**Background**

Families who dine in a narrow room need one piece of furniture beside the table for cutlery, table linen, crockery and serving. It is a sideboard: a floor-standing cabinet with drawers, closed compartments and a serving top. With people seated, the gangway in front of it is only about 500 mm wide. It will be sold complete, in a traditional country style.

**Goals**

- Keep cutlery, table linen and serving tools in separate drawers, 5 kg in each.
- Hold 250 mm plates, 230 mm jugs and dishes 350 mm wide. Every compartment must admit such a dish.
- Show some of the crockery while it is shut away.
- Carry 15 kg on each shelf, with at most 2 mm of sag, 15 kg on each compartment floor and 50 kg spread over the top.
- Let owners sand out scratches and ring marks in the top at home.

**Constraints**

- At most 1800 mm wide and 450 mm deep; serving surface 800 to 1000 mm above the floor.
- An open compartment may take at most 50 mm of the gangway. An open drawer may take 250 mm and must bring half its inside clear of the cabinet.
- At most 20 N to move a door or an empty drawer. A drawer withstands a 200 N tug or push at the ends of its travel.
- Doors and drawers come out without tools.
- The otherwise empty cabinet stays upright with every drawer open and loaded. It can be secured to a wall against a 200 N forward pull at the top.
- At most 70 kg empty, for two people to carry.
- Heated rooms, 35 to 65% relative humidity, for many years.
- EN 14749, safety of domestic storage furniture.
- 400 a year, in small batches; works cost at most €450.

The designer's answer:

## What the narrow room decides

The gangway rules the front and the seasons rule the joints. I allow 0.7% movement across the grain of solid wood through a year: 2.8 mm on a 400 mm top. Anything wide and solid must be free to move; anything glued all round must be stable.

The cabinet is 1600 mm wide, 400 deep and 900 high. Three drawers stand over three compartments, so the two partitions also carry the inner drawer runners.

| Choice | Taken | Set aside, and why |
|---|---|---|
| Doors | Three sliding doors in two tracks | Hinged: three leaves on an 1800 mm cabinet swing out more than 500 mm, six leaves more than 200; 50 is allowed. Two sliding doors: even at 1800 mm they leave only about 265 mm of the middle compartment open |
| Drawer travel | 225 mm | Full extension: bringing all 288 mm of the inside past the top takes about 330 mm of gangway |
| Drawer support | Side grooves on plastic glides | Ball-bearing slides: about 22 mm less drawer width, and three bought pairs to pay for. Runners below: they also need a guide and a strip above against tipping |
| Top | Solid boards | Veneered board: home sanding goes through the veneer |
| Ends, floor, back | Plywood | Solid panels: 280 mm moves 2 mm and splits if glued all round |

## Three doors past each other

Two plank doors, 474 mm wide, run in the rear track. A glazed door, 530 mm wide, runs in front and overlaps each by 19 mm. The middle compartment is the tightest: with the glazed door pushed aside, 428 mm stays clear.

Each door has an 8 mm tongue at head and foot, in grooves 9.6 mm wide. The lower groove is 4 mm deep and carries the weight. The upper one is 11 mm deep, with 5 mm engaged and 6 mm of headroom. Lifted 6 mm, the foot clears the rail by 2 mm and swings out.

A plank door weighs about 4 kg; on waxed wood at friction 0.25 it needs 4 × 9.8 × 0.25 ≈ 10 N. The doors are 8 mm apart and the flush pulls stand 2 mm proud, so they pass.

A solid 474 mm door would grow 3.3 mm and cup as one board. Cupping rises with width squared, so five 94 mm planks each cup about 1/25 as much. Dry tongues and 1 mm gaps take up the 0.7 mm that each plank swells. Two ledges behind hold the planks in line and pass 4 mm in front of the shelves.

## Drawers that hang by their sides

Each side has a groove 17 mm high and 7 mm deep, running on a 16 mm polyethylene glide. One strip carries the drawer, guides it and stops it tipping. At full stroke 113 mm stays engaged.

A wooden button hangs 12.5 mm into the path of the drawer's back. A 200 N tug acting at its tip, 14 mm below its support, bends the 24 × 9 mm section with 200 × 14 / 324 ≈ 9 MPa, along the grain. Turned aside by hand, it lets the drawer out. A strip on the middle rail stops the front when it shuts.

## A top that moves and a frame that stays put

The top is four boards, 22 mm thick. It is glued at the front only; behind, 12 buttons slide in grooves with 3 mm of room.

The longest shelf span is 494 mm. With 150 N, 270 × 15 mm of wood and E = 10 GPa, sag is 5 × 150 × 494³ / (384 × 10 000 × 75 900) = 0.3 mm. The shelf is near mid-height, leaving 260 mm below it and 256 mm in the door opening above.

The front rails span 1440 mm.

- **Upper pair.** The top and middle rails are tied by the drawer posts, I ≈ 1 000 000 mm⁴. Half the top's load bends them 5 × 250 × 1440³ / (384 × 10 000 × 1 000 000) ≈ 1 mm.
- **Bottom rail.** It takes about 490 N from crockery and doors. With the plinth glued to it, I ≈ 1 000 000 mm⁴ and sag is about 2 mm. Of the doors' 5 mm engagement, 3 mm is left at first, and about 2 mm after years of creep. If the load test shows less, the rail needs a foot at mid-span.

## Materials and processes for 400 a year

No dedicated tooling pays at this volume. Parts are planed, sawn and routed; cast parts are bought.

| Pieces | Material | Process and what it asks |
|---|---|---|
| Posts, rails, muntins | Acacia | Planed and routed; mortises keep the cutter's radius |
| Top, shelves | Acacia | Narrow boards, dowelled, edge-glued and sanded as one |
| Planks, ledges, door frame | Acacia | Routed; screwed ledges, tenoned frame |
| Plinth, cornice | Acacia | One section along the length, then mitred |
| Drawer fronts, sides, backs | Acacia | Routed flat; lock joints hook the sides to the front |
| Ends, floor, partitions, back, drawer bottoms | Poplar plywood, about 450 kg/m³ | Routed from sheet; jointed edges cut to true thickness because sheets vary |
| Glides | HDPE | Sawn strip, drilled in a jig |
| Pulls | Zinc | Bought die castings |
| Pane | Toughened glass, 4 mm | Bought to size |
| Dowels, screws, washers, pins, felt pads, wall straps | Various | Bought, standard sizes |

The case's front, ends and plinth and the doors, except their glazing beads, are painted; the top, the cornice, the shelves, the partitions, the floor, the back and the drawer boxes are lacquered.

## Building it face down

1. Glue up the top, the shelves and the front frame with its stop blocks.
2. Glue the rear frame round its back panels. Glue runners to the ends and partitions.
3. Lay the front frame face down. Add floor, ends, partitions and shelves, then close with the rear frame, whose flared grooves lead the tongues in.
4. Fit plinth, cornice, pads, closing stops, glides and turn buttons.
5. Lay on the top and screw its buttons up through the drawer openings.
6. Lift in the plank doors, then the glazed door. Slide in the drawers and turn their buttons down. Fit the wall straps.

A middle top board or an outer runner can be glued in turned over, so its pilot holes are checked first.

## Check against the brief

| Target | Verdict |
|---|---|
| Width, depth, height | Met: 1600 × 402 × 900 mm, including 2 mm of wall strap |
| Separate drawers | Met: three |
| Plates, jugs | Met: shelf 270 mm deep; at least 256 mm of height |
| 350 mm dish | Met: 428 mm at the tightest compartment |
| Crockery on view | Met: glazed door |
| Gangway, compartments | Met: doors and pulls stay within the cabinet's outline |
| Gangway, drawers | Met: 211 mm out, with 169 of 288 mm clear of the top |
| Shelf sag | Met by calculation: 0.3 mm, about 0.5 with creep, against 2 allowed |
| Loads on floors, top and drawers | To be tested, above all the bottom rail's 2 mm sag and its creep |
| 20 N, doors | Met by calculation: about 10 N |
| 20 N, empty drawer | To be tested; estimate 13 N at full stroke |
| 200 N at drawer ends | To be tested; the button sees 9 MPa |
| Out without tools | Met: doors lift out, buttons turn by hand |
| Upright, loaded drawers open | Met by calculation: about 58 kg acts at least 150 mm behind the front pads' edge, against 23 kg about 50 mm ahead |
| 200 N pull at the top | To be tested. Unsecured it tips: 200 × 0.9 = 180 N m against about 645 × 0.155 ≈ 100. Hence two wall straps |
| Top renewable | Met: solid boards, with 3.5 mm of wood above the screws' pilot holes |
| Humidity | To be tested over a year; gaps sized for 0.7% |
| EN 14749 | To be tested |
| 70 kg | Not yet shown. Estimate: 71 litres of acacia × 0.70 + 28.6 litres of poplar plywood × 0.45 + 3.3 kg of glass, metal and glides ≈ 66 kg. Ledges and solid frames cost mass, so common sheet, at up to 0.68, would bring it to 72.5 kg. The 4 kg in hand must cover paint, glue and any heavier acacia: a sample must be weighed, and the load tests done with this softer sheet. If the sample is too heavy, the shelves must become poplar plywood too, which saves about 1.5 kg. Doors and drawers come out for carrying |
| €450 | Not costed: material, bought parts and hours must be priced for a batch before release. Plywood panels, plain plastic glides, bought pulls and no tooling serve it |

Three weak spots remain. A drawer with 5 kg in it may need about 35 N at full stroke, and a push on its very corner can wedge it if friction exceeds 0.25. That wedging stays open against the 20 N limit: friction must be measured, and if it is too high the stroke cut to 200 mm, which allows friction up to 0.3 and still clears half the inside. A plank door slid fully behind the glazed door hides its own pull until the glazed door is moved. The doors overlap but do not seal, so fine dust gets in.

design.py (build123d, millimetres) builds the pieces and their assembly, and ends with product, the parts list, where each made piece names the folder of its shop programs. Its other words: bodies: what moves as one, the first standing still; joins: how the copies of a body hold; joints: a tree, each at 0 in the pose drawn; stops: copies that meet at the end of a range; order: each copy with the way it comes from, and how far; show: about six seconds of the product at work; carries: the load of its use; yearly: how many are made in a year; spec: the ratings, loads, sizes and flows of such a product. Part 1 of 2:

FILE: design.py
"""Sideboard: a framed case with three side-hung drawers, two plank doors and a glazed door that slide."""
from build123d import *


def about(size, middle=0):
    """The two limits of a size that is centred on a place."""
    return middle - size / 2, middle + size / 2


WIDTH, DEPTH, HEIGHT = 1600, 400, 900
TIMBER = "acacia"
FIT, ROOM = 0.2, 0.5  # glue play across a joint, and under the end of a tenon or tongue
EASE = 1.5  # broken edges, V-joints and lead-ins

# Top and case
TOP_T, OUTER_BOARD, OVERHANG = 22, 130, 32
MIDDLE_BOARD, OUTER_BOARD_Y = DEPTH / 2 - OUTER_BOARD, (DEPTH - OUTER_BOARD) / 2
SIDE, FRONT, BACK = WIDTH / 2 - OVERHANG, OVERHANG - DEPTH / 2, DEPTH / 2
POST, DRAWER_POST = 48, 42
OPENING = 2 * (SIDE - POST)
BAY = (OPENING + DRAWER_POST) / 3
BAY_X, PARTITION_X = (-BAY, 0, BAY), about(BAY)
FLOOR_Z, DOOR_OPENING, DRAWER_OPENING, CASE_TOP = 104, 532, 128, HEIGHT - TOP_T
BOTTOM_RAIL, MIDDLE_RAIL = 48, 48  # heights; both rear rails match the bottom one
TOP_RAIL = CASE_TOP - FLOOR_Z - DOOR_OPENING - MIDDLE_RAIL - DRAWER_OPENING
CASE_LOW = FLOOR_Z - BOTTOM_RAIL
RAIL_Z = FLOOR_Z - BOTTOM_RAIL / 2, FLOOR_Z + DOOR_OPENING + MIDDLE_RAIL / 2, CASE_TOP - TOP_RAIL / 2
DRAWER_Z = CASE_TOP - TOP_RAIL - DRAWER_OPENING / 2
FRAME_D, FACE_T, REAR_T = 64, 24, 24  # depth of the front frame, of its top rail and of the rear frame
PANEL, FLOOR_T, PLY = 18, 15, 6  # veneered plywood: ends and partitions; floor; backs and bottoms
TONGUE_T, FLOOR_LIP, PLY_EDGE = 9, 12, 5  # sheets vary in thickness, so each edge that enters a joint is cut to size
FACE_Y = (FACE_T - FRAME_D) / 2
INNER_X, INNER_FRONT, INNER_BACK = SIDE - PANEL, FRONT + FRAME_D, BACK - REAR_T
INNER_D, INNER_Y = INNER_BACK - INNER_FRONT, (INNER_BACK + INNER_FRONT) / 2
REAR_TOP_Z, REAR_OPENING = CASE_TOP - BOTTOM_RAIL / 2, CASE_TOP - BOTTOM_RAIL - FLOOR_Z
PAD_L, PAD_W, PAD_T, PAD_INSET = 40, 20, 3, 2  # the front pads reach from the posts to the plinth's toe

# Joints
TENON_W, MORTISE_STRAIGHT, MORTISE_R = 28, 26.5, 4  # a mortise's round ends close on the tenon's corners
TRACK_TENON, FACE_TENON = (16, 34), (8, 24)  # thickness and length
GROOVE, HOUSING = 8, 5  # depths
REAR_GROOVE, REAR_PANEL_Y = 12, 4  # groove for back panels and stub tenons: depth, offset
REAR_TENON_Y, REAR_GROOVE_Y, STUB = about(PLY_EDGE, REAR_PANEL_Y), about(PLY_EDGE + FIT, REAR_PANEL_Y), REAR_GROOVE - ROOM
END_SHOULDER = 3  # inside an end panel's tongue
END_TONGUE, END_TONGUE_X = (-END_SHOULDER - TONGUE_T, -END_SHOULDER), PANEL - END_SHOULDER - (TONGUE_T + POST) / 2
FLOOR_REBATE_Z = BOTTOM_RAIL / 2 - FLOOR_LIP, BOTTOM_RAIL / 2
CORNER_R = 6  # routed inside corners
FLOOR_L, FLOOR_TONGUE_L, TONGUED_D = 2 * (INNER_X + HOUSING - ROOM), OPENING - 4 * CORNER_R, INNER_D + 2 * (GROOVE - ROOM)
DOWEL, DOWEL_HOLE = (6, 30), (6.1, 16)  # dowels keep glued boards level and their ends in line
TOP_DOWELS, SHELF_DOWELS = range(-740, 741, 370), range(-200, 201, 200)

# Plinth and cornice
PLINTH_H, PLINTH_T, PLINTH_BEVEL = 77, 14, 8
ARCH_W, ARCH_H, ARCH_R = 1260, 22, 30
CORNICE_H, NOSE_H = 44, 13
CORNICE_T, CORNICE_NECK, CORNICE_FOOT = 24, 19, 9  # how far it stands out at the nose, over the cove and under it
BEAD_R, BEAD_Z, COVE_R, COVE_Z = 4, 7, 18, 14

# Doors
DOOR_T, DOOR_Y = 20, (FRONT + 8, FRONT + 36)  # faces of the glazed door and of the plank doors
DOOR_TONGUE_T, DOOR_TONGUE, TRACK_W = 8, 11, 9.6  # waxed tongues, flush with the face, run in grooves
LOWER_TRACK, UPPER_TRACK, DOOR_LIFT = 4, 11, 6  # lifted, a door's foot swings clear of its track
TRACK_Y = [y + DOOR_TONGUE_T / 2 - FRONT - FRAME_D / 2 for y in DOOR_Y]
DOOR_H = LOWER_TRACK + DOOR_OPENING + UPPER_TRACK - DOOR_LIFT
DOOR_Z = FLOOR_Z - LOWER_TRACK + DOOR_H / 2
PLANK, PLANKS = 95, 5
PLANK_JOINT, PLANK_GAP = 6, 1  # dry tongues and gaps let each plank swell and cup by itself
PLANK_W, PLANK_DOOR_W = PLANK - PLANK_GAP, PLANKS * PLANK - PLANK_GAP
PLANK_X = [(i - (PLANKS - 1) / 2) * PLANK for i in range(PLANKS)]
PLANK_GROOVE_Y = DOOR_TONGUE_T, DOOR_TONGUE_T + PLANK_JOINT + FIT
PLANK_TONGUE_Y = about(PLANK_JOINT, sum(PLANK_GROOVE_Y) / 2)
LEDGE_L, LEDGE_W, LEDGE_T, LEDGE_Z = 456, 48, 12, about(420)  # two ledges keep a door's planks in line
PLANK_SCREWS = list(zip(about(36), about(20)))  # where a ledge crosses a plank
LEDGE_SCREWS = [(middle + x, z) for middle in PLANK_X for x, z in PLANK_SCREWS]
GLAZED_W, STILE = 530, 52
WINDOW = GLAZED_W - 2 * STILE
DOOR_RAIL = (DOOR_H - WINDOW) / 2
GLASS_T, GLASS_ROOM, GLASS_LIP, REBATE = 4, 1.5, 7, 7
PANE, GLAZING_BEAD = WINDOW + 2 * (REBATE - GLASS_ROOM), DOOR_T - GLASS_LIP - GLASS_T
DOOR_MORTISE_W, DOOR_TENON = 7, 28
DOOR_MORTISE_Y, DOOR_MORTISE_Z = GLASS_LIP + DOOR_MORTISE_W / 2, about(WINDOW + 2 * REBATE + TENON_W)
PIN_D, PIN_L, PIN_PITCH, PIN_PILOT = 1.2, 20, 280, 1  # driven through pilot holes in the beads into the frame
LEFT_DOOR_OPEN = 124
PLANK_TRAVEL, GLAZED_TRAVEL = OPENING - 2 * PLANK_DOOR_W, OPENING - GLAZED_W

# Shelves and partitions
SHELF_Z, SHELF_T, LIPPING = 372, 15, 64
SHELF_BOARD, LEDGE_ROOM, RUNNER_H = 135, 4, TENON_W
SHELF_X, SHELF_FRONT = (INNER_X + (BAY + PANEL) / 2) / 2, DOOR_Y[1] + DOOR_T + LEDGE_T + LEDGE_ROOM
SHELF_HOUSING = about(SHELF_T + ROOM, SHELF_Z + ROOM / 2)
PARTITION_D, PARTITION_Z = INNER_BACK - SHELF_FRONT - LIPPING, (FLOOR_Z, DRAWER_Z - RUNNER_H / 2)
PARTITION_Y, PARTITION_SLOT = INNER_BACK - PARTITION_D / 2, (TONGUE_T + FIT, PARTITION_D + 2 * (GROOVE + MORTISE_R))
END_HOUSINGS = about(FLOOR_LIP + FIT, FLOOR_Z - FLOOR_LIP / 2), SHELF_HOUSING, about(RUNNER_H + FIT, DRAWER_Z)

# Drawers, measured from the middle of the front's inner face
GAP, FRONT_T, BOX_T = 1.5, 18, 15
DRAWER_W, DRAWER_H = BAY - DRAWER_POST - 2 * GAP, DRAWER_OPENING - 2 * GAP
BORDER_W, BORDER_FLAT, BORDER_T = 22, 10, 6
BOX_W, BOX_D = DRAWER_W - 2 * BOX_T, 288
SIDE_L, SIDE_HOUSING, BOTTOM_GROOVE, BOTTOM_Z = 330, 4, 7, -48
LOCK = FRONT_T / 3  # lock joint: a side hooks between the front's lap and its tongue
SIDE_HOUSINGS = about(LOCK + FIT, -LOCK / 2), about(BOX_T + FIT, BOX_D + BOX_T / 2)
BOTTOM_GROOVE_Z = about(PLY_EDGE + FIT, BOTTOM_Z - PLY_EDGE / 2)
BOTTOM_SCREWS = [(x, BOX_D + BOX_T / 2) for x in about(160)]
SHUT_Y, DRAWERS_OPEN = FRONT + BORDER_T + FRONT_T, (95, 150, 198)
DRAWER_Y = [SHUT_Y - out for out in DRAWERS_OPEN]

# The sides hang by their grooves on polyethylene glides, which are let into the posts and screwed along the runners
GLIDE_H, GLIDE_GROOVE, GLIDE_PLAY, GLIDE_NOSE = 16, 7, 1, 3  # depth, play and the nose's lead-in
GLIDE_GROOVE_Z, GLIDE_REACH = (-GLIDE_H / 2 - GLIDE_PLAY, GLIDE_H / 2), GAP + GLIDE_GROOVE - GLIDE_PLAY
RUNNER_Y, GLIDE_TIP = (INNER_FRONT, INNER_BACK - GLIDE_PLAY), SHUT_Y - 2 * LOCK + GLIDE_PLAY
NOSE_HOUSING = GLIDE_H + FIT, 2 * (INNER_FRONT - GLIDE_TIP + GLIDE_PLAY)
RUNNER_TENON, GLIDE_PITCH = (16, 20), 90
GLIDE_SCREWS = [FRONT + FRAME_D / 2 + i * GLIDE_PITCH for i in range(4)]  # the first goes into the post

# A drawer shuts against a strip on the middle rail; drawn out, its back meets a button that hangs behind the top rail
CLOSING_L, CLOSING_T, CLOSING_SCREWS = 400, 7, about(300)
CLOSING_D = INNER_FRONT - SHUT_Y
CLOSING_Y = (FRAME_D - CLOSING_D) / 2
TURN_L, TURN_W, TURN_T, TURN_ARM = 52, 24, 9, 38  # the long arm's weight brings it into the drawer's way
STROKE, STOP_L, STOP_H = 225, 60, 48  # a third of the sides stays on the glides
STOP_D = BORDER_T + FRONT_T + BOX_D - TURN_T - FACE_T - STROKE
TURN_Y, TURN_Z = FRONT + FACE_T + STOP_D, CASE_TOP - TOP_RAIL + STOP_H / 2

# Pulls: flush on the doors, which pass each other; cups, open below, on the drawers
PULL, PULL_WINDOW, PULL_T, PULL_R, PULL_EDGE = (114, 40), (76, 24), 2, 3, 24
CUP_W, CUP_H, CUP_OUT, CUP_R, CUP_EDGE = 86, 36, 24, 20, 5
PULL_SCREWS = about(102)
POCKET, POCKET_DEPTH, POCKET_R = [size + 2 * (PULL_T + ROOM) for size in PULL_WINDOW], 13, 3.5

# Wood screws (diameter, length) and the buttons that let the top move
SMALL_SCREW, SHORT_SCREW, STRIP_SCREW, BUTTON_SCREW = (3, 16), (4, 20), (4, 25), (4, 35)
PIVOT_SCREW, PAN_HEAD = (3.9, 25), (7.4, 3.2)
WASHER_D, WASHER_BORE, WASHER_T, WAVE_T, WAVE_GAP = 9, 4.3, 0.8, 0.5, 0.6  # a wave washer keeps the turn button set
PILOT, CLEAR, PILOT_DEPTH = {3: 2.1, 4: 2.8}, {3: 3.5, 4: 4.5}, {3: 15, 4: 18.5}
PLANK_PILOT = 15
BUTTON_L, BUTTON_W, BUTTON_T, BUTTON_TONGUE_T = 105, 30, 17, 8
BUTTON_GROOVE, BUTTON_ROOM, BUTTON_REACH, BUTTON_SLOT = 9, 3, 60, 240  # a driver passes behind the middle rail
BUTTON_DRAW = 1  # a button stands shy of the top, so that its screw draws the top on to the case
BUTTON_Z = CASE_TOP - BUTTON_DRAW - BUTTON_T
BUTTON_GROOVE_Z = BUTTON_Z - ROOM, BUTTON_Z + BUTTON_TONGUE_T
FRONT_BUTTON_Y, REAR_BUTTON_Y = FRONT + FACE_T + BUTTON_REACH, INNER_BACK - BUTTON_REACH
BUTTON_X, END_BUTTON_X = (-600, -160, 160, 600), about(2 * (INNER_X - BUTTON_REACH))
STRAP_L, STRAP_W, STRAP_T, STRAP_X = 200, 20, 2, about(2 * BAY)  # anti-tip webbing; the owner screws its free end to the wall

FROM_Z0 = (Align.CENTER, Align.CENTER, Align.MIN)


def block(x, y, z, mode=Mode.ADD):
    """A board, tenon or tongue between two limits on each axis."""
    with Locations((sum(x) / 2, sum(y) / 2, sum(z) / 2)):
        Box(*[abs(b - a) for a, b in (x, y, z)], mode=mode)


def cut(x, y, z):
    """A groove, housing or rebate."""
    block(x, y, z, Mode.SUBTRACT)


def pocket(face, places, size, radius, depth):
    """Routed mortises, slots or recesses in a face."""
    with BuildSketch(face) as outline:
        with Locations(*places):
            RectangleRounded(*size, radius)
    extrude(outline.sketch, -depth, mode=Mode.SUBTRACT)


def pilots(face, places, screw, depth=None):
    with Locations(face), Locations(*places):
        Hole(PILOT[screw[0]] / 2, depth or PILOT_DEPTH[screw[0]])


def screw_holes(face, places, screw, sunk=0):
    with Locations(face), Locations(*places):
        CounterSinkHole(CLEAR[screw[0]] / 2, screw[0] + sunk, counter_sink_angle=90)


def dowel_holes(places):
    with Locations(*places):
        Cylinder(DOWEL_HOLE[0] / 2, 2 * DOWEL_HOLE[1], rotation=(90, 0, 0), mode=Mode.SUBTRACT)


def underside(z):
    return Plane((0, 0, z), x_dir=(1, 0, 0), z_dir=(0, 0, -1))


def mortise_for(tenon):
    """Outline, corner radius and depth."""
    return (MORTISE_STRAIGHT + 2 * MORTISE_R, tenon[0] + FIT), MORTISE_R, tenon[1] + ROOM


def panel_groove(x, face_y):
    """An upright groove for a panel's tongue; its mouth is flared to lead a bowed panel in."""
    with BuildSketch() as section, Locations((x, face_y)):
        Rectangle(TONGUE_T + FIT, 2 * GROOVE)
        RegularPolygon((TONGUE_T + FIT) / 2 + EASE, 4)
    extrude(section.sketch, HEIGHT, both=True, mode=Mode.SUBTRACT)


# ---- Front frame
def post_side(x):
    return Plane((x, 0, 0), x_dir=(0, 0, 1), z_dir=(x, 0, 0))


def front_post(hand):
    inner = post_side(hand * POST / 2)
    with BuildPart() as post:
        block(about(POST), about(FRAME_D), (PAD_T, CASE_TOP))
        pocket(inner, [(z, 0) for z in RAIL_Z[:2]], *mortise_for(TRACK_TENON))
        pocket(inner, [(RAIL_Z[2], -hand * FACE_Y)], *mortise_for(FACE_TENON))
        pocket(inner, [(DRAWER_Z, -hand * FRAME_D / 2)], NOSE_HOUSING, MORTISE_R, HOUSING)
        pilots(inner.offset(-HOUSING), [(DRAWER_Z, 0)], STRIP_SCREW)
        panel_groove(hand * END_TONGUE_X, FRAME_D / 2)
    return post.part


def make_left_post():
    return front_post(1)


def make_right_post():
    return front_post(-1)


def track_rail(height, track_z):
    Box(OPENING, FRAME_D, height)
    Box(OPENING + 2 * TRACK_TENON[1], TRACK_TENON[0], TENON_W)
    for y in TRACK_Y:
        cut(about(WIDTH), about(TRACK_W, y), track_z)


def make_bottom_rail():
    with BuildPart() as rail:
        track_rail(BOTTOM_RAIL, (BOTTOM_RAIL / 2 - LOWER_TRACK, BOTTOM_RAIL / 2))
        cut(about(OPENING), (FRAME_D / 2 - GROOVE, FRAME_D / 2), FLOOR_REBATE_Z)
    return rail.part


def make_middle_rail():
    with BuildPart() as rail:
        track_rail(MIDDLE_RAIL, (-MIDDLE_RAIL / 2, UPPER_TRACK - MIDDLE_RAIL / 2))
        pocket(Plane.XY.offset(MIDDLE_RAIL / 2), [(x, FACE_Y) for x in PARTITION_X], *mortise_for(FACE_TENON))
        pilots(Plane.XY.offset(MIDDLE_RAIL / 2), [(bay + x, CLOSING_Y) for bay in BAY_X for x in CLOSING_SCREWS], STRIP_SCREW)
    return rail.part


def make_top_rail():
    with BuildPart() as rail:
        Box(OPENING, FACE_T, TOP_RAIL)
        Box(OPENING + 2 * FACE_TENON[1], FACE_TENON[0], TENON_W)
        pocket(underside(-TOP_RAIL / 2), [(x, 0) for x in PARTITION_X], *mortise_for(FACE_TENON))
        cut(about(WIDTH), (FACE_T / 2 - BUTTON_GROOVE, FACE_T / 2), [z - RAIL_Z[2] for z in BUTTON_GROOVE_Z])
        for x in BAY_X:
            cut(about(STOP_L + FIT, x), about(2 * HOUSING, FACE_T / 2), about(TOP_RAIL))
    return rail.part


def make_drawer_post():
    with BuildPart() as post:
        Box(DRAWER_POST, FRAME_D, DRAWER_OPENING)
        block(about(TENON_W), about(FACE_TENON[0], FACE_Y), about(DRAWER_OPENING + 2 * FACE_TENON[1]))
        pocket(Plane.ZX.offset(FRAME_D / 2), [(0, 0)], *mortise_for(RUNNER_TENON))
        for hand in (-1, 1):
            pocket(post_side(hand * DRAWER_POST / 2), [(0, -hand * FRAME_D / 2)], NOSE_HOUSING, MORTISE_R, HOUSING)
        pilots(Plane.YZ, [(0, 0)], STRIP_SCREW, DRAWER_POST)
    return post.part


def make_stop_block():
    with BuildPart() as stop:
        block(about(STOP_L), (-STOP_D - HOUSING, 0), about(STOP_H))
        pilots(Plane.ZX, [(0, 0)], STRIP_SCREW)
    return stop.part


def make_closing_stop():
    with BuildPart() as stop:
        Box(CLOSING_L, CLOSING_D, CLOSING_T, align=FROM_Z0)
        screw_holes(Plane.XY.offset(CLOSING_T), [(x, 0) for x in CLOSING_SCREWS], STRIP_SCREW)
    return stop.part


# ---- Rear frame
def make_rear_post():
    length = about(CASE_TOP - PAD_T)
    with BuildPart() as post:
        block(about(POST), about(REAR_T), length)
        cut((POST / 2 - REAR_GROOVE, POST / 2), REAR_GROOVE_Y, length)
        panel_groove(END_TONGUE_X, -REAR_T / 2)
    return post.part


def rear_rail(grooved_edge):
    Box(OPENING, REAR_T, BOTTOM_RAIL)
    block(about(OPENING + 2 * STUB), REAR_TENON_Y, about(BOTTOM_RAIL))
    cut(about(WIDTH), REAR_GROOVE_Y, about(2 * REAR_GROOVE, grooved_edge * BOTTOM_RAIL / 2))


def make_rear_bottom_rail():
    with BuildPart() as rail:
        rear_rail(1)
        cut(about(OPENING), (-REAR_T / 2, GROOVE - REAR_T / 2), FLOOR_REBATE_Z)
    return rail.part


def make_rear_top_rail():
    with BuildPart() as rail:
        rear_rail(-1)
        cut(about(OPENING), (-REAR_T / 2, BUTTON_GROOVE - REAR_T / 2), [z - REAR_TOP_Z for z in BUTTON_GROOVE_Z])
        pilots(Plane.ZX.offset(REAR_T / 2), [(0, x) for x in STRAP_X], SHORT_SCREW, SHORT_SCREW[1])
    return rail.part


def make_muntin():
    with BuildPart() as muntin:
        Box(DRAWER_POST, REAR_T, REAR_OPENING)
        block(about(DRAWER_POST), REAR_TENON_Y, about(REAR_OPENING + 2 * STUB))
        for x in about(DRAWER_POST):
            cut(about(2 * REAR_GROOVE, x), REAR_GROOVE_Y, about(HEIGHT))
        panel_groove(0, -REAR_T / 2)
    return muntin.part


def make_back_panel():
    with BuildPart() as panel:
        for rim, thickness in (STUB, PLY_EDGE), (-EASE, PLY):
            block(about(BAY - DRAWER_POST + 2 * rim), (0, thickness), about(REAR_OPENING + 2 * rim))
    return panel.part


# ---- Between the frames
def make_end_panel():
    height, depth = (CASE_LOW, CASE_TOP), about(TONGUED_D)
    with BuildPart() as end:
        block((-PANEL, 0), about(INNER_D), height)
        block(END_TONGUE, depth, height)
        for z in END_HOUSINGS:
            cut((-HOUSING, 0), depth, z)
        pocket(Plane.YZ, [(0, sum(BUTTON_GROOVE_Z) / 2)], (BUTTON_SLOT, BUTTON_TONGUE_T + ROOM), MORTISE_R, BUTTON_GROOVE)
    return end.part


def make_floor():
    with BuildPart() as floor:
        with BuildSketch() as outline:
            Rectangle(FLOOR_L, INNER_D)
            Rectangle(FLOOR_TONGUE_L, TONGUED_D)
            fillet([v for v in outline.vertices() if abs(v.X) < INNER_X and abs(v.Y) < INNER_D / 2 + ROOM], CORNER_R)
        extrude(amount=-FLOOR_LIP)
        block(about(2 * (INNER_X - EASE)), about(INNER_D), (-FLOOR_T, 0))
        pocket(Plane.XY, [(x, PARTITION_Y - INNER_Y) for x in PARTITION_X], PARTITION_SLOT, MORTISE_R, HOUSING)
    return floor.part


def shelf_housings():
    for x in about(PANEL):
        cut(about(2 * HOUSING, x), about(DEPTH), SHELF_HOUSING)


def make_partition():
    foot, head = PARTITION_Z
    with BuildPart() as partition:
        block(about(PANEL), about(PARTITION_D), PARTITION_Z)
        block(about(TONGUE_T), about(PARTITION_D + 2 * (GROOVE - ROOM)), (foot - HOUSING + ROOM, head + HOUSING - ROOM))
        shelf_housings()
    return partition.part


def make_lipping():
    with BuildPart() as lipping:
        block(about(PANEL), (0, LIPPING), PARTITION_Z)
        cut(about(TONGUE_T + FIT), (LIPPING - GROOVE, LIPPING), PARTITION_Z)
        shelf_housings()
    return lipping.part


def shelf_board(span):
    with BuildPart() as board:
        block(about(span + 2 * (HOUSING - ROOM)), (-SHELF_BOARD, 0), about(SHELF_T))
        dowel_holes([(x, 0, 0) for x in SHELF_DOWELS])
    return board.part


def make_middle_shelf_board():
    return shelf_board(BAY - PANEL)

def make_outer_shelf_board():
    return shelf_board(2 * (INNER_X - SHELF_X))

def make_outer_runner():
    with BuildPart() as runner:
        block((PANEL - POST, 0), RUNNER_Y, about(RUNNER_H))
        pilots(Plane.YZ, [(y, 0) for y in GLIDE_SCREWS[1:]], STRIP_SCREW)
    return runner.part


def make_shared_runner():
    with BuildPart() as runner:
        block(about(DRAWER_POST - 2 * HOUSING), RUNNER_Y, about(RUNNER_H))
        block(about(RUNNER_TENON[0]), (INNER_FRONT - RUNNER_TENON[1], INNER_FRONT), about(RUNNER_H))
        pocket(underside(-RUNNER_H / 2), [(0, -PARTITION_Y)], PARTITION_SLOT, MORTISE_R, HOUSING)
        pilots(Plane.YZ, [(y, 0) for y in GLIDE_SCREWS[1:]], STRIP_SCREW, DRAWER_POST)
    return runner.part


def make_glide():
    with BuildPart() as glide:
        block((-HOUSING, GLIDE_REACH), (GLIDE_TIP, RUNNER_Y[1]), about(GLIDE_H))
        chamfer(glide.edges().group_by(Axis.Y)[0].sort_by(Axis.X)[1:], GLIDE_NOSE)
        screw_holes(Plane.YZ.offset(GLIDE_REACH), [(y, 0) for y in GLIDE_SCREWS], STRIP_SCREW, sunk=ROOM)
    return glide.part


# ---- Plinth and cornice: the back is at y = 0, and a mitre runs out from each corner of the case
def moulding(section, length, mitred):
    extrude(section, WIDTH, both=True)
    for s in (-1, 1):
        split(bisect_by=Plane((s * length / 2, 0, 0), z_dir=(s, s in mitred, 0)), keep=Keep.BOTTOM)


def plinth_section():
    with BuildSketch(Plane.YZ) as section:
        Rectangle(PLINTH_T, PLINTH_H, align=(Align.MAX, Align.MIN))
        chamfer(section.vertices().group_by(Axis.Y)[-1].sort_by(Axis.X)[0], PLINTH_BEVEL)
    return section.sketch


def make_front_plinth():
    with BuildPart() as plinth:
        moulding(plinth_section(), 2 * SIDE, (-1, 1))
        pocket(Plane.XZ.offset(PLINTH_T), [(0, ARCH_H - PLINTH_H / 2)], (ARCH_W, PLINTH_H), ARCH_R, PLINTH_T)
    return plinth.part


def side_moulding(section, mitred):
    with BuildPart() as strip:
        moulding(section, BACK - FRONT, [mitred])
    return strip.part


def make_left_plinth():
    return side_moulding(plinth_section(), 1)


def make_right_plinth():
    return side_moulding(plinth_section(), -1)


def cornice_section():
    with BuildSketch(Plane.YZ) as section:
        Rectangle(CORNICE_NECK, CORNICE_H, align=(Align.MAX, Align.MIN))
        with Locations((-CORNICE_FOOT - COVE_R, COVE_Z)):
            Circle(COVE_R, mode=Mode.SUBTRACT)
            Rectangle(2 * COVE_R, COVE_Z, align=(Align.CENTER, Align.MAX), mode=Mode.SUBTRACT)
        with Locations((0, CORNICE_H)):
            RectangleRounded(CORNICE_T, NOSE_H, BEAD_R, align=(Align.MAX, Align.MAX))
        with Locations((-CORNICE_FOOT, BEAD_Z)):
            Circle(BEAD_R)
    return section.sketch


def make_front_cornice():
    with BuildPart() as cornice:
        moulding(cornice_section(), 2 * SIDE, (-1, 1))
    return cornice.part


def make_left_cornice():
    return side_moulding(cornice_section(), 1)


def make_right_cornice():
    return side_moulding(cornice_section(), -1)


# ---- Top: four boards, dowelled, edge-glued and then sanded as one
def top_board(width, screws, outer_edge=0):
    with BuildPart() as board:
        Box(WIDTH, width, TOP_T, align=FROM_Z0)
        chamfer([e for e in board.edges().group_by(Axis.Z)[-1] if e.length < DEPTH or e.center().Y * outer_edge > 0], EASE)
        pilots(underside(0), [(x, -y) for x, y in screws], BUTTON_SCREW)
        dowel_holes([(x, y, TOP_T / 2) for x in TOP_DOWELS for y in about(width) if y * outer_edge <= 0])
    return board.part


def make_front_top_board():
    return top_board(OUTER_BOARD, [(x, FRONT_BUTTON_Y + OUTER_BOARD_Y) for x in BUTTON_X], -1)


def make_middle_top_board():
    return top_board(MIDDLE_BOARD, [(x, 0) for x in END_BUTTON_X])


def make_rear_top_board():
    return top_board(OUTER_BOARD, [(x, REAR_BUTTON_Y - OUTER_BOARD_Y) for x in BUTTON_X], 1)


def make_top_button():
    shoulder = BUTTON_REACH - BUTTON_ROOM
    tip = shoulder + BUTTON_GROOVE
    with BuildPart() as button:
        block((tip - BUTTON_L, tip), about(BUTTON_W), (0, BUTTON_T))
        cut((shoulder, tip), about(BUTTON_W), (BUTTON_TONGUE_T, BUTTON_T))
        screw_holes(underside(0), [(0, 0)], BUTTON_SCREW)
    return button.part


# ---- Drawers
def make_drawer_front():
    with BuildPart() as front:
        block(about(BOX_W), (-FRONT_T, 0), about(DRAWER_H))
        block(about(DRAWER_W), (-FRONT_T, LOCK - FRONT_T), about(DRAWER_H))
        block(about(BOX_W + 2 * SIDE_HOUSING), (-LOCK, 0), about(DRAWER_H))
        cut(about(DRAWER_W), (-BOTTOM_GROOVE, 0), BOTTOM_GROOVE_Z)
        pilots(Plane.XZ.offset(FRONT_T), [(x, 0) for x in PULL_SCREWS], SMALL_SCREW)
    return front.part


def border_section():
    with BuildSketch(Plane.YZ) as section:
        Polygon((0, 0), (0, EASE), (BORDER_FLAT - BORDER_W, BORDER_T), (EASE - BORDER_W, BORDER_T),
                (-BORDER_W, BORDER_T - EASE), (-BORDER_W, 0), align=None)
    return section.sketch


def border(length):
    with BuildPart() as strip:
        moulding(border_section(), length - 2 * BORDER_W, (-1, 1))
    return strip.part


def make_long_border():
    return border(DRAWER_W)


def make_short_border():
    return border(DRAWER_H)


def drawer_side(hand):
    height, length = about(DRAWER_H), (FIT / 2 - 2 * LOCK, SIDE_L)
    with BuildPart() as side:
        block((0, hand * BOX_T), length, height)
        cut(about(2 * GLIDE_GROOVE, hand * BOX_T), length, GLIDE_GROOVE_Z)
        cut((0, hand * BOTTOM_GROOVE), length, BOTTOM_GROOVE_Z)
        for y in SIDE_HOUSINGS:
            cut((0, hand * SIDE_HOUSING), y, height)
    return side.part


def make_left_drawer_side():
    return drawer_side(-1)


def make_right_drawer_side():
    return drawer_side(1)


def make_drawer_back():
    with BuildPart() as back:
        block(about(BOX_W + 2 * SIDE_HOUSING), about(BOX_T), (BOTTOM_Z, DRAWER_H / 2))
        pilots(underside(BOTTOM_Z), [(x, 0) for x, _ in BOTTOM_SCREWS], SMALL_SCREW)
    return back.part


def make_drawer_bottom():
    with BuildPart() as bottom:
        for rim, thickness in (BOTTOM_GROOVE - ROOM, PLY_EDGE), (-EASE, PLY):
            block(about(BOX_W + 2 * rim), (-rim, SIDE_L), (-thickness, 0))
        screw_holes(underside(-PLY), [(x, -y) for x, y in BOTTOM_SCREWS], SMALL_SCREW)
    return bottom.part


def make_turn_button():
    with BuildPart() as button:
        block(about(TURN_W), (TURN_ARM - TURN_L, TURN_ARM), (0, TURN_T))
        Hole(CLEAR[SHORT_SCREW[0]] / 2)
    return button.part


# ---- Doors: the face is at y = 0; head and foot are alike, so that turned over they serve the other hand
def door_upright(width, pull):
    block(about(width), (0, DOOR_T), about(DOOR_H))
    if pull:
        seat = Plane((PULL_EDGE - width / 2, 0, 0), x_dir=(0, 0, 1), z_dir=(0, -1, 0))
        pocket(seat, [(0, 0)], POCKET, POCKET_R, POCKET_DEPTH)
        pilots(seat, [(x, 0) for x in PULL_SCREWS], SMALL_SCREW)


def track_rebates(edges):
    for z in edges:
        cut(about(GLAZED_W), (DOOR_TONGUE_T, DOOR_T), about(2 * DOOR_TONGUE, z))


def plank(pull, tongue):
    with BuildPart() as board:
        door_upright(PLANK_W, pull)
        chamfer(board.edges().group_by(SortBy.LENGTH)[-1].group_by(Axis.Y)[0], EASE)
        if not pull:
            cut((-PLANK_W / 2, GROOVE - PLANK_W / 2), PLANK_GROOVE_Y, about(DOOR_H))
        if tongue:
            block((PLANK_W / 2, PLANK_W / 2 + GROOVE - ROOM), PLANK_TONGUE_Y, about(DOOR_H))
        track_rebates(about(DOOR_H))
        pilots(Plane.ZX.offset(DOOR_T), [(ledge + z, x) for ledge in LEDGE_Z for x, z in PLANK_SCREWS], STRIP_SCREW, PLANK_PILOT)
    return board.part


def make_pull_plank():
    return plank(pull=True, tongue=True)


def make_middle_plank():
    return plank(pull=False, tongue=True)


def make_edge_plank():
    return plank(pull=False, tongue=False)


def make_ledge():
    with BuildPart() as ledge:
        block(about(LEDGE_L), (0, LEDGE_T), about(LEDGE_W))
        screw_holes(Plane.ZX.offset(LEDGE_T), [(z, x) for x, z in LEDGE_SCREWS], STRIP_SCREW)
    return ledge.part


def make_door_stile():
    with BuildPart() as stile:
        door_upright(STILE, pull=True)
        track_rebates(about(DOOR_H))
        cut((STILE / 2 - REBATE, STILE / 2), (GLASS_LIP, DOOR_T), about(WINDOW + 2 * REBATE))
        with BuildSketch(Plane.YZ.offset(STILE / 2)):
            with Locations(*[(DOOR_MORTISE_Y, z) for z in DOOR_MORTISE_Z]):
                SlotCenterToCenter(MORTISE_STRAIGHT, DOOR_MORTISE_W, rotation=90)
        extrude(amount=-DOOR_TENON - ROOM, mode=Mode.SUBTRACT)
    return stile.part


def make_door_rail():
    with BuildPart() as rail:
        block(about(WINDOW), (0, DOOR_T), (0, DOOR_RAIL))
        block(about(WINDOW + 2 * DOOR_TENON), about(DOOR_MORTISE_W - FIT, DOOR_MORTISE_Y), (REBATE, REBATE + TENON_W))
        cut(about(WINDOW), (GLASS_LIP, DOOR_T), (0, REBATE))
        track_rebates([DOOR_RAIL])
    return rail.part


def make_glazing_bead():
    with BuildPart() as bead:
        with BuildSketch(Plane.YZ) as section:
            Rectangle(REBATE, GLAZING_BEAD, align=(Align.MAX, Align.CENTER))
        moulding(section.sketch, WINDOW - 2 * ROOM, (-1, 1))
        with Locations(Plane.XZ), GridLocations(PIN_PITCH, 0, 2, 1):
            Hole(PIN_PILOT / 2)
    return bead.part


# ---- Bought
def pull_plate():
    with BuildSketch() as outline:
        RectangleRounded(*PULL, PULL_R)
    extrude(outline.sketch, PULL_T)
    screw_holes(Plane.XY.offset(PULL_T), [(x, 0) for x in PULL_SCREWS], SMALL_SCREW)


def make_flush_pull():
    with BuildPart() as pull:
        with BuildSketch():
            RectangleRounded(*PULL_WINDOW, PULL_R)
            offset(amount=PULL_T)
        extrude(amount=ROOM - POCKET_DEPTH)
        pull_plate()
        pocket(Plane.XY.offset(PULL_T), [(0, 0)], PULL_WINDOW, PULL_R, POCKET_DEPTH - ROOM)
    return pull.part


def make_cup_pull():
    with BuildPart() as pull:
        Box(CUP_W, CUP_H, CUP_OUT, align=FROM_Z0)
        fillet(pull.edges().group_by(Axis.Z)[-1].sort_by(Axis.Y)[-1], CUP_R)
        fillet([e for e in pull.edges() if abs(e.center().X) > CUP_EDGE and e.center().Y > -CUP_H / 2 and e.center().Z > 0], CUP_EDGE)
        offset(amount=-PULL_T, openings=pull.faces().sort_by(Axis.Y)[0])
        pull_plate()
    return pull.part


def make_dowel():
    with BuildPart() as dowel:
        Cylinder(DOWEL[0] / 2, DOWEL[1], rotation=(90, 0, 0))
        chamfer(dowel.edges().filter_by(GeomType.CIRCLE), ROOM)
    return dowel.part


def make_screw(d, length):
    with BuildPart() as screw:
        with BuildSketch(Plane.XZ):
            Polygon((0, 0), (0, -length), (0.1, -length), (d / 2, 1.2 * d - length), (d / 2, -d / 2), (d, 0), align=None)
        revolve(axis=Axis.Z)
    return screw.part


def make_pivot_screw():
    (d, length), (head_d, head_h) = PIVOT_SCREW, PAN_HEAD
    with BuildPart() as screw:
        with BuildSketch(Plane.XZ):
            Polygon((0, -length), (0.4, -length), (d / 2, 0.8 * d - length), (d / 2, 0), (head_d / 2, 0),
                    (head_d / 2, head_h), (0, head_h), align=None)
        revolve(axis=Axis.Z)
        fillet(screw.edges().sort_by(Axis.Z)[-1], head_h / 2)
    return screw.part


def make_washer(thickness):
    with BuildPart() as washer:
        Cylinder(WASHER_D / 2, thickness, align=FROM_Z0)
        Hole(WASHER_BORE / 2)
    return washer.part


def make_pane():
    with BuildPart() as pane:
        Box(PANE, GLASS_T, PANE)
    return pane.part


def make_panel_pin():
    with BuildPart() as pin:
        Cylinder(PIN_D / 2, PIN_L, align=FROM_Z0)
        Cylinder(PIN_D, PIN_D / 2, align=(Align.CENTER, Align.CENTER, Align.MAX))
    return pin.part


def make_floor_pad():
    with BuildPart() as pad:
        Box(PAD_L, PAD_W, PAD_T, align=FROM_Z0)
    return pad.part


def make_wall_strap():
    with BuildPart() as strap:
        with BuildSketch(), Locations((0, (STRAP_W - STRAP_L) / 2)):
            SlotOverall(STRAP_L, STRAP_W, rotation=90)
        extrude(amount=STRAP_T)
        screw_holes(Plane.XY.offset(STRAP_T), [(0, 0), (0, STRAP_W - STRAP_L)], SHORT_SCREW)
    return strap.part


if __name__ == "__main__":
    def each(piece, places):
        return [place * piece for place in places]

    facing, backward, over, around = Rot(90, 0, 0), Rot(-90, 0, 0), Rot(0, 180, 0), Rot(0, 0, 180)
    frame_y, rear_y, post_x = FRONT + FRAME_D / 2, BACK - REAR_T / 2, SIDE - POST / 2
    rear_z, side_y = FLOOR_Z + REAR_OPENING / 2, (FRONT + BACK) / 2
    post_z, shelf_y = (CASE_TOP + PAD_T) / 2, SHELF_FRONT + SHELF_BOARD
    left_side, right_side = Pos(-SIDE, side_y) * Rot(0, 0, -90), Pos(SIDE, side_y) * Rot(0, 0, 90)
    shelf_joints = [Pos(x, shelf_y, SHELF_Z) for x in (-SHELF_X, 0, SHELF_X)]
    top_joints = [Pos(0, y, CASE_TOP + TOP_T / 2) for y in (-MIDDLE_BOARD, 0, MIDDLE_BOARD)]
    dowels = [j * Pos(x, 0) for j in shelf_joints for x in SHELF_DOWELS] + [j * Pos(x, 0) for j in top_joints for x in TOP_DOWELS]
    glides = [Pos(x, 0, DRAWER_Z) * Rot(0, a, 0) * Pos((DRAWER_POST - BAY) / 2, 0) for a in (0, 180) for x in BAY_X]
    glide_screws = [g * Pos(GLIDE_REACH - ROOM, y) * Rot(0, 90, 0) for g in glides for y in GLIDE_SCREWS]
    closing = [Pos(x, frame_y + CLOSING_Y, DRAWER_Z - DRAWER_OPENING / 2) for x in BAY_X]
    buttons = [Pos(x, y, BUTTON_Z) * Rot(0, 0, a) for y, a in ((FRONT_BUTTON_Y, -90), (REAR_BUTTON_Y, 90)) for x in BUTTON_X]
    buttons += [Pos(x, y, BUTTON_Z) * Rot(0, 0, a) for x, a in zip(END_BUTTON_X, (180, 0)) for y in about(MIDDLE_BOARD)]
    pads = (FRONT - PLINTH_T + PAD_INSET + PAD_L / 2, 90), (rear_y, 0)
    straps = [Pos(x, BACK, REAR_TOP_Z) * around * facing for x in STRAP_X]
    drawers = [Pos(x, y, DRAWER_Z) for x, y in zip(BAY_X, DRAWER_Y)]
    fronts = [d * Pos(0, -FRONT_T) * facing for d in drawers]
    turns = [Pos(x, TURN_Y, TURN_Z) * backward for x in BAY_X]
    door_edges = [Pos(LEFT_DOOR_OPEN - OPENING / 2, DOOR_Y[1], DOOR_Z), Pos(OPENING / 2, DOOR_Y[1], DOOR_Z) * over]
    doors = [edge * Pos(PLANK_DOOR_W / 2, 0) for edge in door_edges]
    ledges = [d * Pos(0, DOOR_T, z) for d in doors for z in LEDGE_Z]
    ledge_screws = [ledge * Pos(x, LEDGE_T, z) * backward for ledge in ledges for x, z in LEDGE_SCREWS]
    glazed = Pos(GLAZED_TRAVEL / 2, DOOR_Y[0], DOOR_Z)
    stiles = [glazed * Rot(0, a, 0) * Pos(-GLAZED_W / 2, 0) for a in (0, 180)]
    beads = [glazed * Pos(0, DOOR_T - GLAZING_BEAD / 2) * facing * Rot(0, 0, a) * Pos(0, -WINDOW / 2) for a in range(0, 360, 90)]
    pulls = [edge * Pos(PULL_EDGE, 0) * facing * Rot(0, 0, 90) for edge in door_edges + stiles]

    assembly = Compound(children=[
        Pos(-post_x, frame_y) * make_left_post(),  # Left post-1
        Pos(post_x, frame_y) * make_right_post(),  # Right post-1
        Pos(0, frame_y, RAIL_Z[0]) * make_bottom_rail(),  # Bottom rail-1
        Pos(0, frame_y, RAIL_Z[1]) * make_middle_rail(),  # Middle rail-1
        Pos(0, frame_y + FACE_Y, RAIL_Z[2]) * make_top_rail(),  # Top rail-1
        *each(make_drawer_post(), [Pos(x, frame_y, DRAWER_Z) for x in PARTITION_X]),  # Drawer post
        *each(make_stop_block(), [Pos(x, TURN_Y, TURN_Z) for x in BAY_X]),  # Stop block
        *each(make_closing_stop(), closing),  # Closing stop
        *each(make_screw(*STRIP_SCREW), [c * Pos(x, 0, CLOSING_T) for c in closing for x in CLOSING_SCREWS]),  # Stop screw
        *each(make_rear_post(), [Pos(0, rear_y, post_z) * Rot(0, a, 0) * Pos(-post_x, 0) for a in (0, 180)]),  # Rear post
        Pos(0, rear_y, RAIL_Z[0]) * make_rear_bottom_rail(),  # Rear bottom rail-1
        Pos(0, rear_y, REAR_TOP_Z) * make_rear_top_rail(),  # Rear top rail-1
        *each(make_muntin(), [Pos(x, rear_y, rear_z) for x in PARTITION_X]),  # Muntin

        *each(make_back_panel(), [Pos(x, rear_y + REAR_TENON_Y[0], rear_z) for x in BAY_X]),  # Back panel
        *each(make_end_panel(), [Pos(-INNER_X, INNER_Y), Pos(INNER_X, INNER_Y) * around]),  # End panel
        Pos(0, INNER_Y, FLOOR_Z) * make_floor(),  # Floor-1
        *each(make_partition(), [Pos(x, PARTITION_Y) for x in PARTITION_X]),  # Partition
        *each(make_lipping(), [Pos(x, SHELF_FRONT) for x in PARTITION_X]),  # Lipping
        *each(make_middle_shelf_board(), [shelf_joints[1] * Rot(0, 0, a) for a in (0, 180)]),  # Middle shelf board
        *each(make_outer_shelf_board(), [j * Rot(0, 0, a) for j in shelf_joints[::2] for a in (0, 180)]),  # Outer shelf board
        *each(make_outer_runner(), [g * Pos(-HOUSING, 0) for g in (glides[0], glides[-1])]),  # Outer runner
        *each(make_shared_runner(), [Pos(x, 0, DRAWER_Z) for x in PARTITION_X]),  # Shared runner
        *each(make_glide(), glides),  # Glide
        *each(make_screw(*STRIP_SCREW), glide_screws),  # Glide screw
        Pos(0, FRONT, PAD_T) * make_front_plinth(),  # Front plinth-1
        Pos(Z=PAD_T) * left_side * make_left_plinth(),  # Left plinth-1
        Pos(Z=PAD_T) * right_side * make_right_plinth(),  # Right plinth-1
        *each(make_floor_pad(), [Pos(x, y) * Rot(0, 0, a) for y, a in pads for x in (-post_x, post_x)]),  # Floor pad
        Pos(0, FRONT, CASE_TOP - CORNICE_H) * make_front_cornice(),  # Front cornice-1
        Pos(Z=CASE_TOP - CORNICE_H) * left_side * make_left_cornice(),  # Left cornice-1
        Pos(Z=CASE_TOP - CORNICE_H) * right_side * make_right_cornice(),  # Right cornice-1
        Pos(0, -OUTER_BOARD_Y, CASE_TOP) * make_front_top_board(),  # Front top board-1
        *each(make_middle_top_board(), [Pos(0, y, CASE_TOP) for y in about(MIDDLE_BOARD)]),  # Middle top board
        Pos(0, OUTER_BOARD_Y, CASE_TOP) * make_rear_top_board(),  # Rear top board-1
        *each(make_dowel(), dowels),  # Dowel
        *each(make_top_button(), buttons),  # Top button
        *each(make_screw(*BUTTON_SCREW), [b * over for b in buttons]),  # Button screw
        *each(make_wall_strap(), straps),  # Wall strap
        *each(make_screw(*SHORT_SCREW), [s * Pos(Z=STRAP_T) for s in straps]),  # Strap screw
        *each(make_drawer_front(), drawers),  # Drawer front
        *each(make_long_border(), [f * Rot(0, 0, a) * Pos(0, BORDER_W - DRAWER_H / 2) for f in fronts for a in (0, 180)]),  # Long border
        *each(make_short_border(), [f * Rot(0, 0, a) * Pos(0, BORDER_W - DRAWER_W / 2) for f in fronts for a in (90, 270)]),  # Short border
        *each(make_left_drawer_side(), [d * Pos(-BOX_W / 2, 0) for d in drawers]),  # Left drawer side
        *each(make_right_drawer_side(), [d * Pos(BOX_W / 2, 0) for d in drawers]),  # Right drawer side
        *each(make_drawer_back(), [d * Pos(0, BOX_D + BOX_T / 2) for d in drawers]),  # Drawer back
        *each(make_drawer_bottom(), [d * Pos(Z=BOTTOM_Z) for d in drawers]),  # Drawer bottom
        *each(make_screw(*SMALL_SCREW), [d * Pos(x, y, BOTTOM_Z - PLY) * over for d in drawers for x, y in BOTTOM_SCREWS]),  # Bottom screw
        *each(make_turn_button(), turns),  # Turn button
        *each(make_washer(WASHER_T), [t * Pos(Z=TURN_T) for t in turns]),  # Washer
        *each(make_washer(WAVE_T), [t * Pos(Z=TURN_T + WASHER_T) for t in turns]),  # Wave washer
        *each(make_pivot_screw(), [t * Pos(Z=TURN_T + WASHER_T + WAVE_GAP) for t in turns]),  # Pivot screw
        *each(make_pull_plank(), [d * Pos(PLANK_X[0], 0) for d in doors]),  # Pull plank
        *each(make_middle_plank(), [d * Pos(x, 0) for d in doors for x in PLANK_X[1:-1]]),  # Middle plank
        *each(make_edge_plank(), [d * Pos(PLANK_X[-1], 0) for d in doors]),  # Edge plank
        *each(make_ledge(), ledges),  # Ledge
        *each(make_screw(*STRIP_SCREW), ledge_screws),  # Ledge screw
        *each(make_door_stile(), [s * Pos(STILE / 2, 0) for s in stiles]),  # Door stile
        *each(make_door_rail(), [glazed * Rot(0, a, 0) * Pos(Z=WINDOW / 2) for a in (0, 180)]),  # Door rail
        glazed * Pos(0, GLASS_LIP + GLASS_T / 2) * make_pane(),  # Pane-1
        *each(make_glazing_bead(), beads),  # Glazing bead
        *each(make_panel_pin(), [b * Pos(x, 0) * facing for b in beads for x in about(PIN_PITCH)]),  # Panel pin
        *each(make_cup_pull(), fronts),  # Cup pull
        *each(make_flush_pull(), pulls),  # Flush pull
        *each(make_screw(*SMALL_SCREW), [p * Pos(x, 0, PULL_T) for p in fronts + pulls for x in PULL_SCREWS]),  # Pull screw
    ])


GREY, NATURAL, BLACK = "#b2b2b6 paint", "oak", "black paint"
LEFT, RIGHT, AHEAD, BEHIND, BELOW, ABOVE = (-1, 0, 0), (1, 0, 0), (0, -1, 0), (0, 1, 0), (0, 0, -1), (0, 0, 1)


def made(material, finish, *names):
    return {name: {"folder": name.lower().replace(" ", "_"), "material": material, "finish": finish} for name in names}


def copies(name, count, unit=1):
    """The copies of a piece that belong to one unit (a drawer, a door, a pull)."""
    return [f"{name}-{(unit - 1) * count + i + 1}" for i in range(count)]


def glue(piece, *others):
    return [[piece, other, "glue"] for other in others]


def put(way, travel, *names):
    return {"put": names, "from": way, "travel": travel}


def group(name, first, *steps):
    return {"group": name, "steps": [{"put": [first]}, *steps]}


def pull(n):
    return [f"Cup pull-{n}" if n <= 3 else f"Flush pull-{n - 3}", *copies("Pull screw", 2, n)]


def fit_pull(n):
    return put(AHEAD, 30, pull(n)[0]), put(AHEAD, 50, *pull(n)[1:])


def from_inside(names, *moves):
    """Fitted through the drawer openings."""
    return {"put": names, "path": [*moves, (0, -DEPTH, 0)]}


top = ["Front top board-1", *copies("Middle top board", 2), "Rear top board-1"]
shelves = [copies(f"{bay} shelf board", 2, n) for bay, n in (("Outer", 1), ("Middle", 1), ("Outer", 2))]
rear_rails = "Rear bottom rail-1", "Rear top rail-1"
bodies = {"case": [], "glazed door": [*copies("Door stile", 2), *copies("Door rail", 2), "Pane-1", *copies("Glazing bead", 4),
                                      *copies("Panel pin", 8), *pull(6), *pull(7)]}
joins = glue("Floor-1", "Bottom rail-1", "Rear bottom rail-1") + glue("Back panel-2", *rear_rails)
joins += glue("Front plinth-1", "Bottom rail-1") + glue("Top rail-1", "Front cornice-1", top[0])  # behind this, the top moves on its buttons
joins += glue("Pane-1", *copies("Door stile", 2), *copies("Door rail", 2))  # silicone fills the room round its edge
joints, stops, order = [], [], []

dowel_names = iter(copies("Dowel", 3 * (len(SHELF_DOWELS) + len(TOP_DOWELS))))
for name, boards, places in *[(f"shelf {n}", shelf, SHELF_DOWELS) for n, shelf in enumerate(shelves, 1)], ("top", top, TOP_DOWELS):
    steps = []
    for a, b in zip(boards, boards[1:]):
        row = [next(dowel_names) for _ in places]
        joins += glue(a, b, *row) + glue(b, *row)
        steps += [put(BEHIND, 20, *row), put(BEHIND, 20, b)]
    order += [group(name, boards[0], *steps)]

for n, hand, inward in (1, "Left", RIGHT), (2, "Right", LEFT):
    post, rear_post, end = f"{hand} post-1", f"Rear post-{n}", f"End panel-{n}"
    joins += glue(post, "Bottom rail-1", "Middle rail-1", "Top rail-1", "Front plinth-1", "Front cornice-1")
    joins += glue(f"Drawer post-{n}", "Middle rail-1", "Top rail-1", f"Shared runner-{n}")
    joins += glue(rear_post, *rear_rails, f"Floor pad-{n + 2}") + glue(post, f"Floor pad-{n}")
    joins += glue(f"Muntin-{n}", *rear_rails, "Back panel-2") + glue(f"Back panel-{2 * n - 1}", *rear_rails, rear_post, f"Muntin-{n}")
    joins += glue(end, post, rear_post, "Floor-1", f"Outer runner-{n}")
    joins += glue(f"Partition-{n}", "Floor-1", f"Muntin-{n}", f"Shared runner-{n}", f"Lipping-{n}")
    joins += glue(f"Lipping-{n}", shelves[1][0], shelves[2 * n - 2][0])  # behind the lippings, the shelves move in their housings
    for trim in "plinth", "cornice":
        joins += glue(f"{hand} {trim}-1", post, end, rear_post, f"Front {trim}-1")
    joins += glue(f"Door stile-{n}", *copies("Door rail", 2))
    planks = [f"Pull plank-{n}", *copies("Middle plank", PLANKS - 2, n), f"Edge plank-{n}"]
    screws = copies("Ledge screw", 2 * len(LEDGE_SCREWS), n)
    bodies[f"{hand.lower()} door"] = planks + copies("Ledge", 2, n) + screws + pull(n + 3)
    order += [group(f"plank door {n}", planks[0], *[put(inward, 20, p) for p in planks[1:]],
                    put(BEHIND, 20, *copies("Ledge", 2, n)), put(BEHIND, 30, *screws), *fit_pull(n + 3)),
              group(f"end {n}", end, put(inward, 20, f"Outer runner-{n}")),
              group(f"partition {n}", f"Partition-{n}", put(AHEAD, 20, f"Lipping-{n}"), put(ABOVE, 20, f"Shared runner-{n}"))]

for n, x, y, out in zip((1, 2, 3), BAY_X, DRAWER_Y, DRAWERS_OPEN):
    name, button = f"drawer {n}", f"Turn button-{n}"
    front, back, bottom = f"Drawer front-{n}", f"Drawer back-{n}", f"Drawer bottom-{n}"
    sides = f"Left drawer side-{n}", f"Right drawer side-{n}"
    long, short, screws = copies("Long border", 2, n), copies("Short border", 2, n), copies("Bottom screw", 2, n)
    bodies[name] = [front, back, bottom, *sides, *long, *short, *screws, *pull(n)]
    bodies[f"button {n}"] = [button]
    joins += glue(front, *sides, *long, *short) + glue(back, *sides) + glue(bottom, front, *sides)
    joins += glue(f"Stop block-{n}", "Top rail-1") + glue(f"Closing stop-{n}", "Middle rail-1")
    # The range holds while the turn button hangs; with it turned aside, the drawer pulls right out
    joints += [{"name": name, "type": "slide", "on": "case", "moves": name, "at": [x, y, DRAWER_Z], "axis": AHEAD,
                "range": [-out, STROKE - out]},
               {"name": f"button {n}", "type": "hinge", "on": "case", "moves": f"button {n}", "at": [x, TURN_Y, TURN_Z],
                "axis": AHEAD, "holds_by": [f"Washer-{n}", button]}]
    stops += [{"joint": name, "at": -out, "between": [front, f"Closing stop-{n}"]},
              {"joint": name, "at": STROKE - out, "between": [back, button]}]
    order += [group(name, sides[0], put(RIGHT, 20, front, back), put(RIGHT, 20, sides[1]), put(BEHIND, 340, bottom),
                    put(BELOW, 30, *screws), put(AHEAD, 20, *long), put(AHEAD, 20, *short), *fit_pull(n))]

for name, track, travel, ends in [
        ("left door", 1, [-LEFT_DOOR_OPEN, PLANK_TRAVEL - LEFT_DOOR_OPEN], [["Pull plank-1", "Left post-1"], copies("Edge plank", 2)]),
        ("right door", 1, [-PLANK_TRAVEL, 0], [copies("Edge plank", 2), ["Pull plank-2", "Right post-1"]]),
        ("glazed door", 0, [-GLAZED_TRAVEL, 0], [["Door stile-1", "Left post-1"], ["Door stile-2", "Right post-1"]])]:
    # A door comes off by being lifted into the upper track and then swung out at its foot
    joints += [{"name": name, "type": "slide", "on": "case", "moves": name, "at": [0, DOOR_Y[track], FLOOR_Z], "axis": RIGHT, "range": travel,
                "lifts_off": True, "after": {"left door": -LEFT_DOOR_OPEN} if name == "right door" else {}}]
    stops += [{"joint": name, "at": at, "between": pair} for at, pair in zip(travel, ends)]
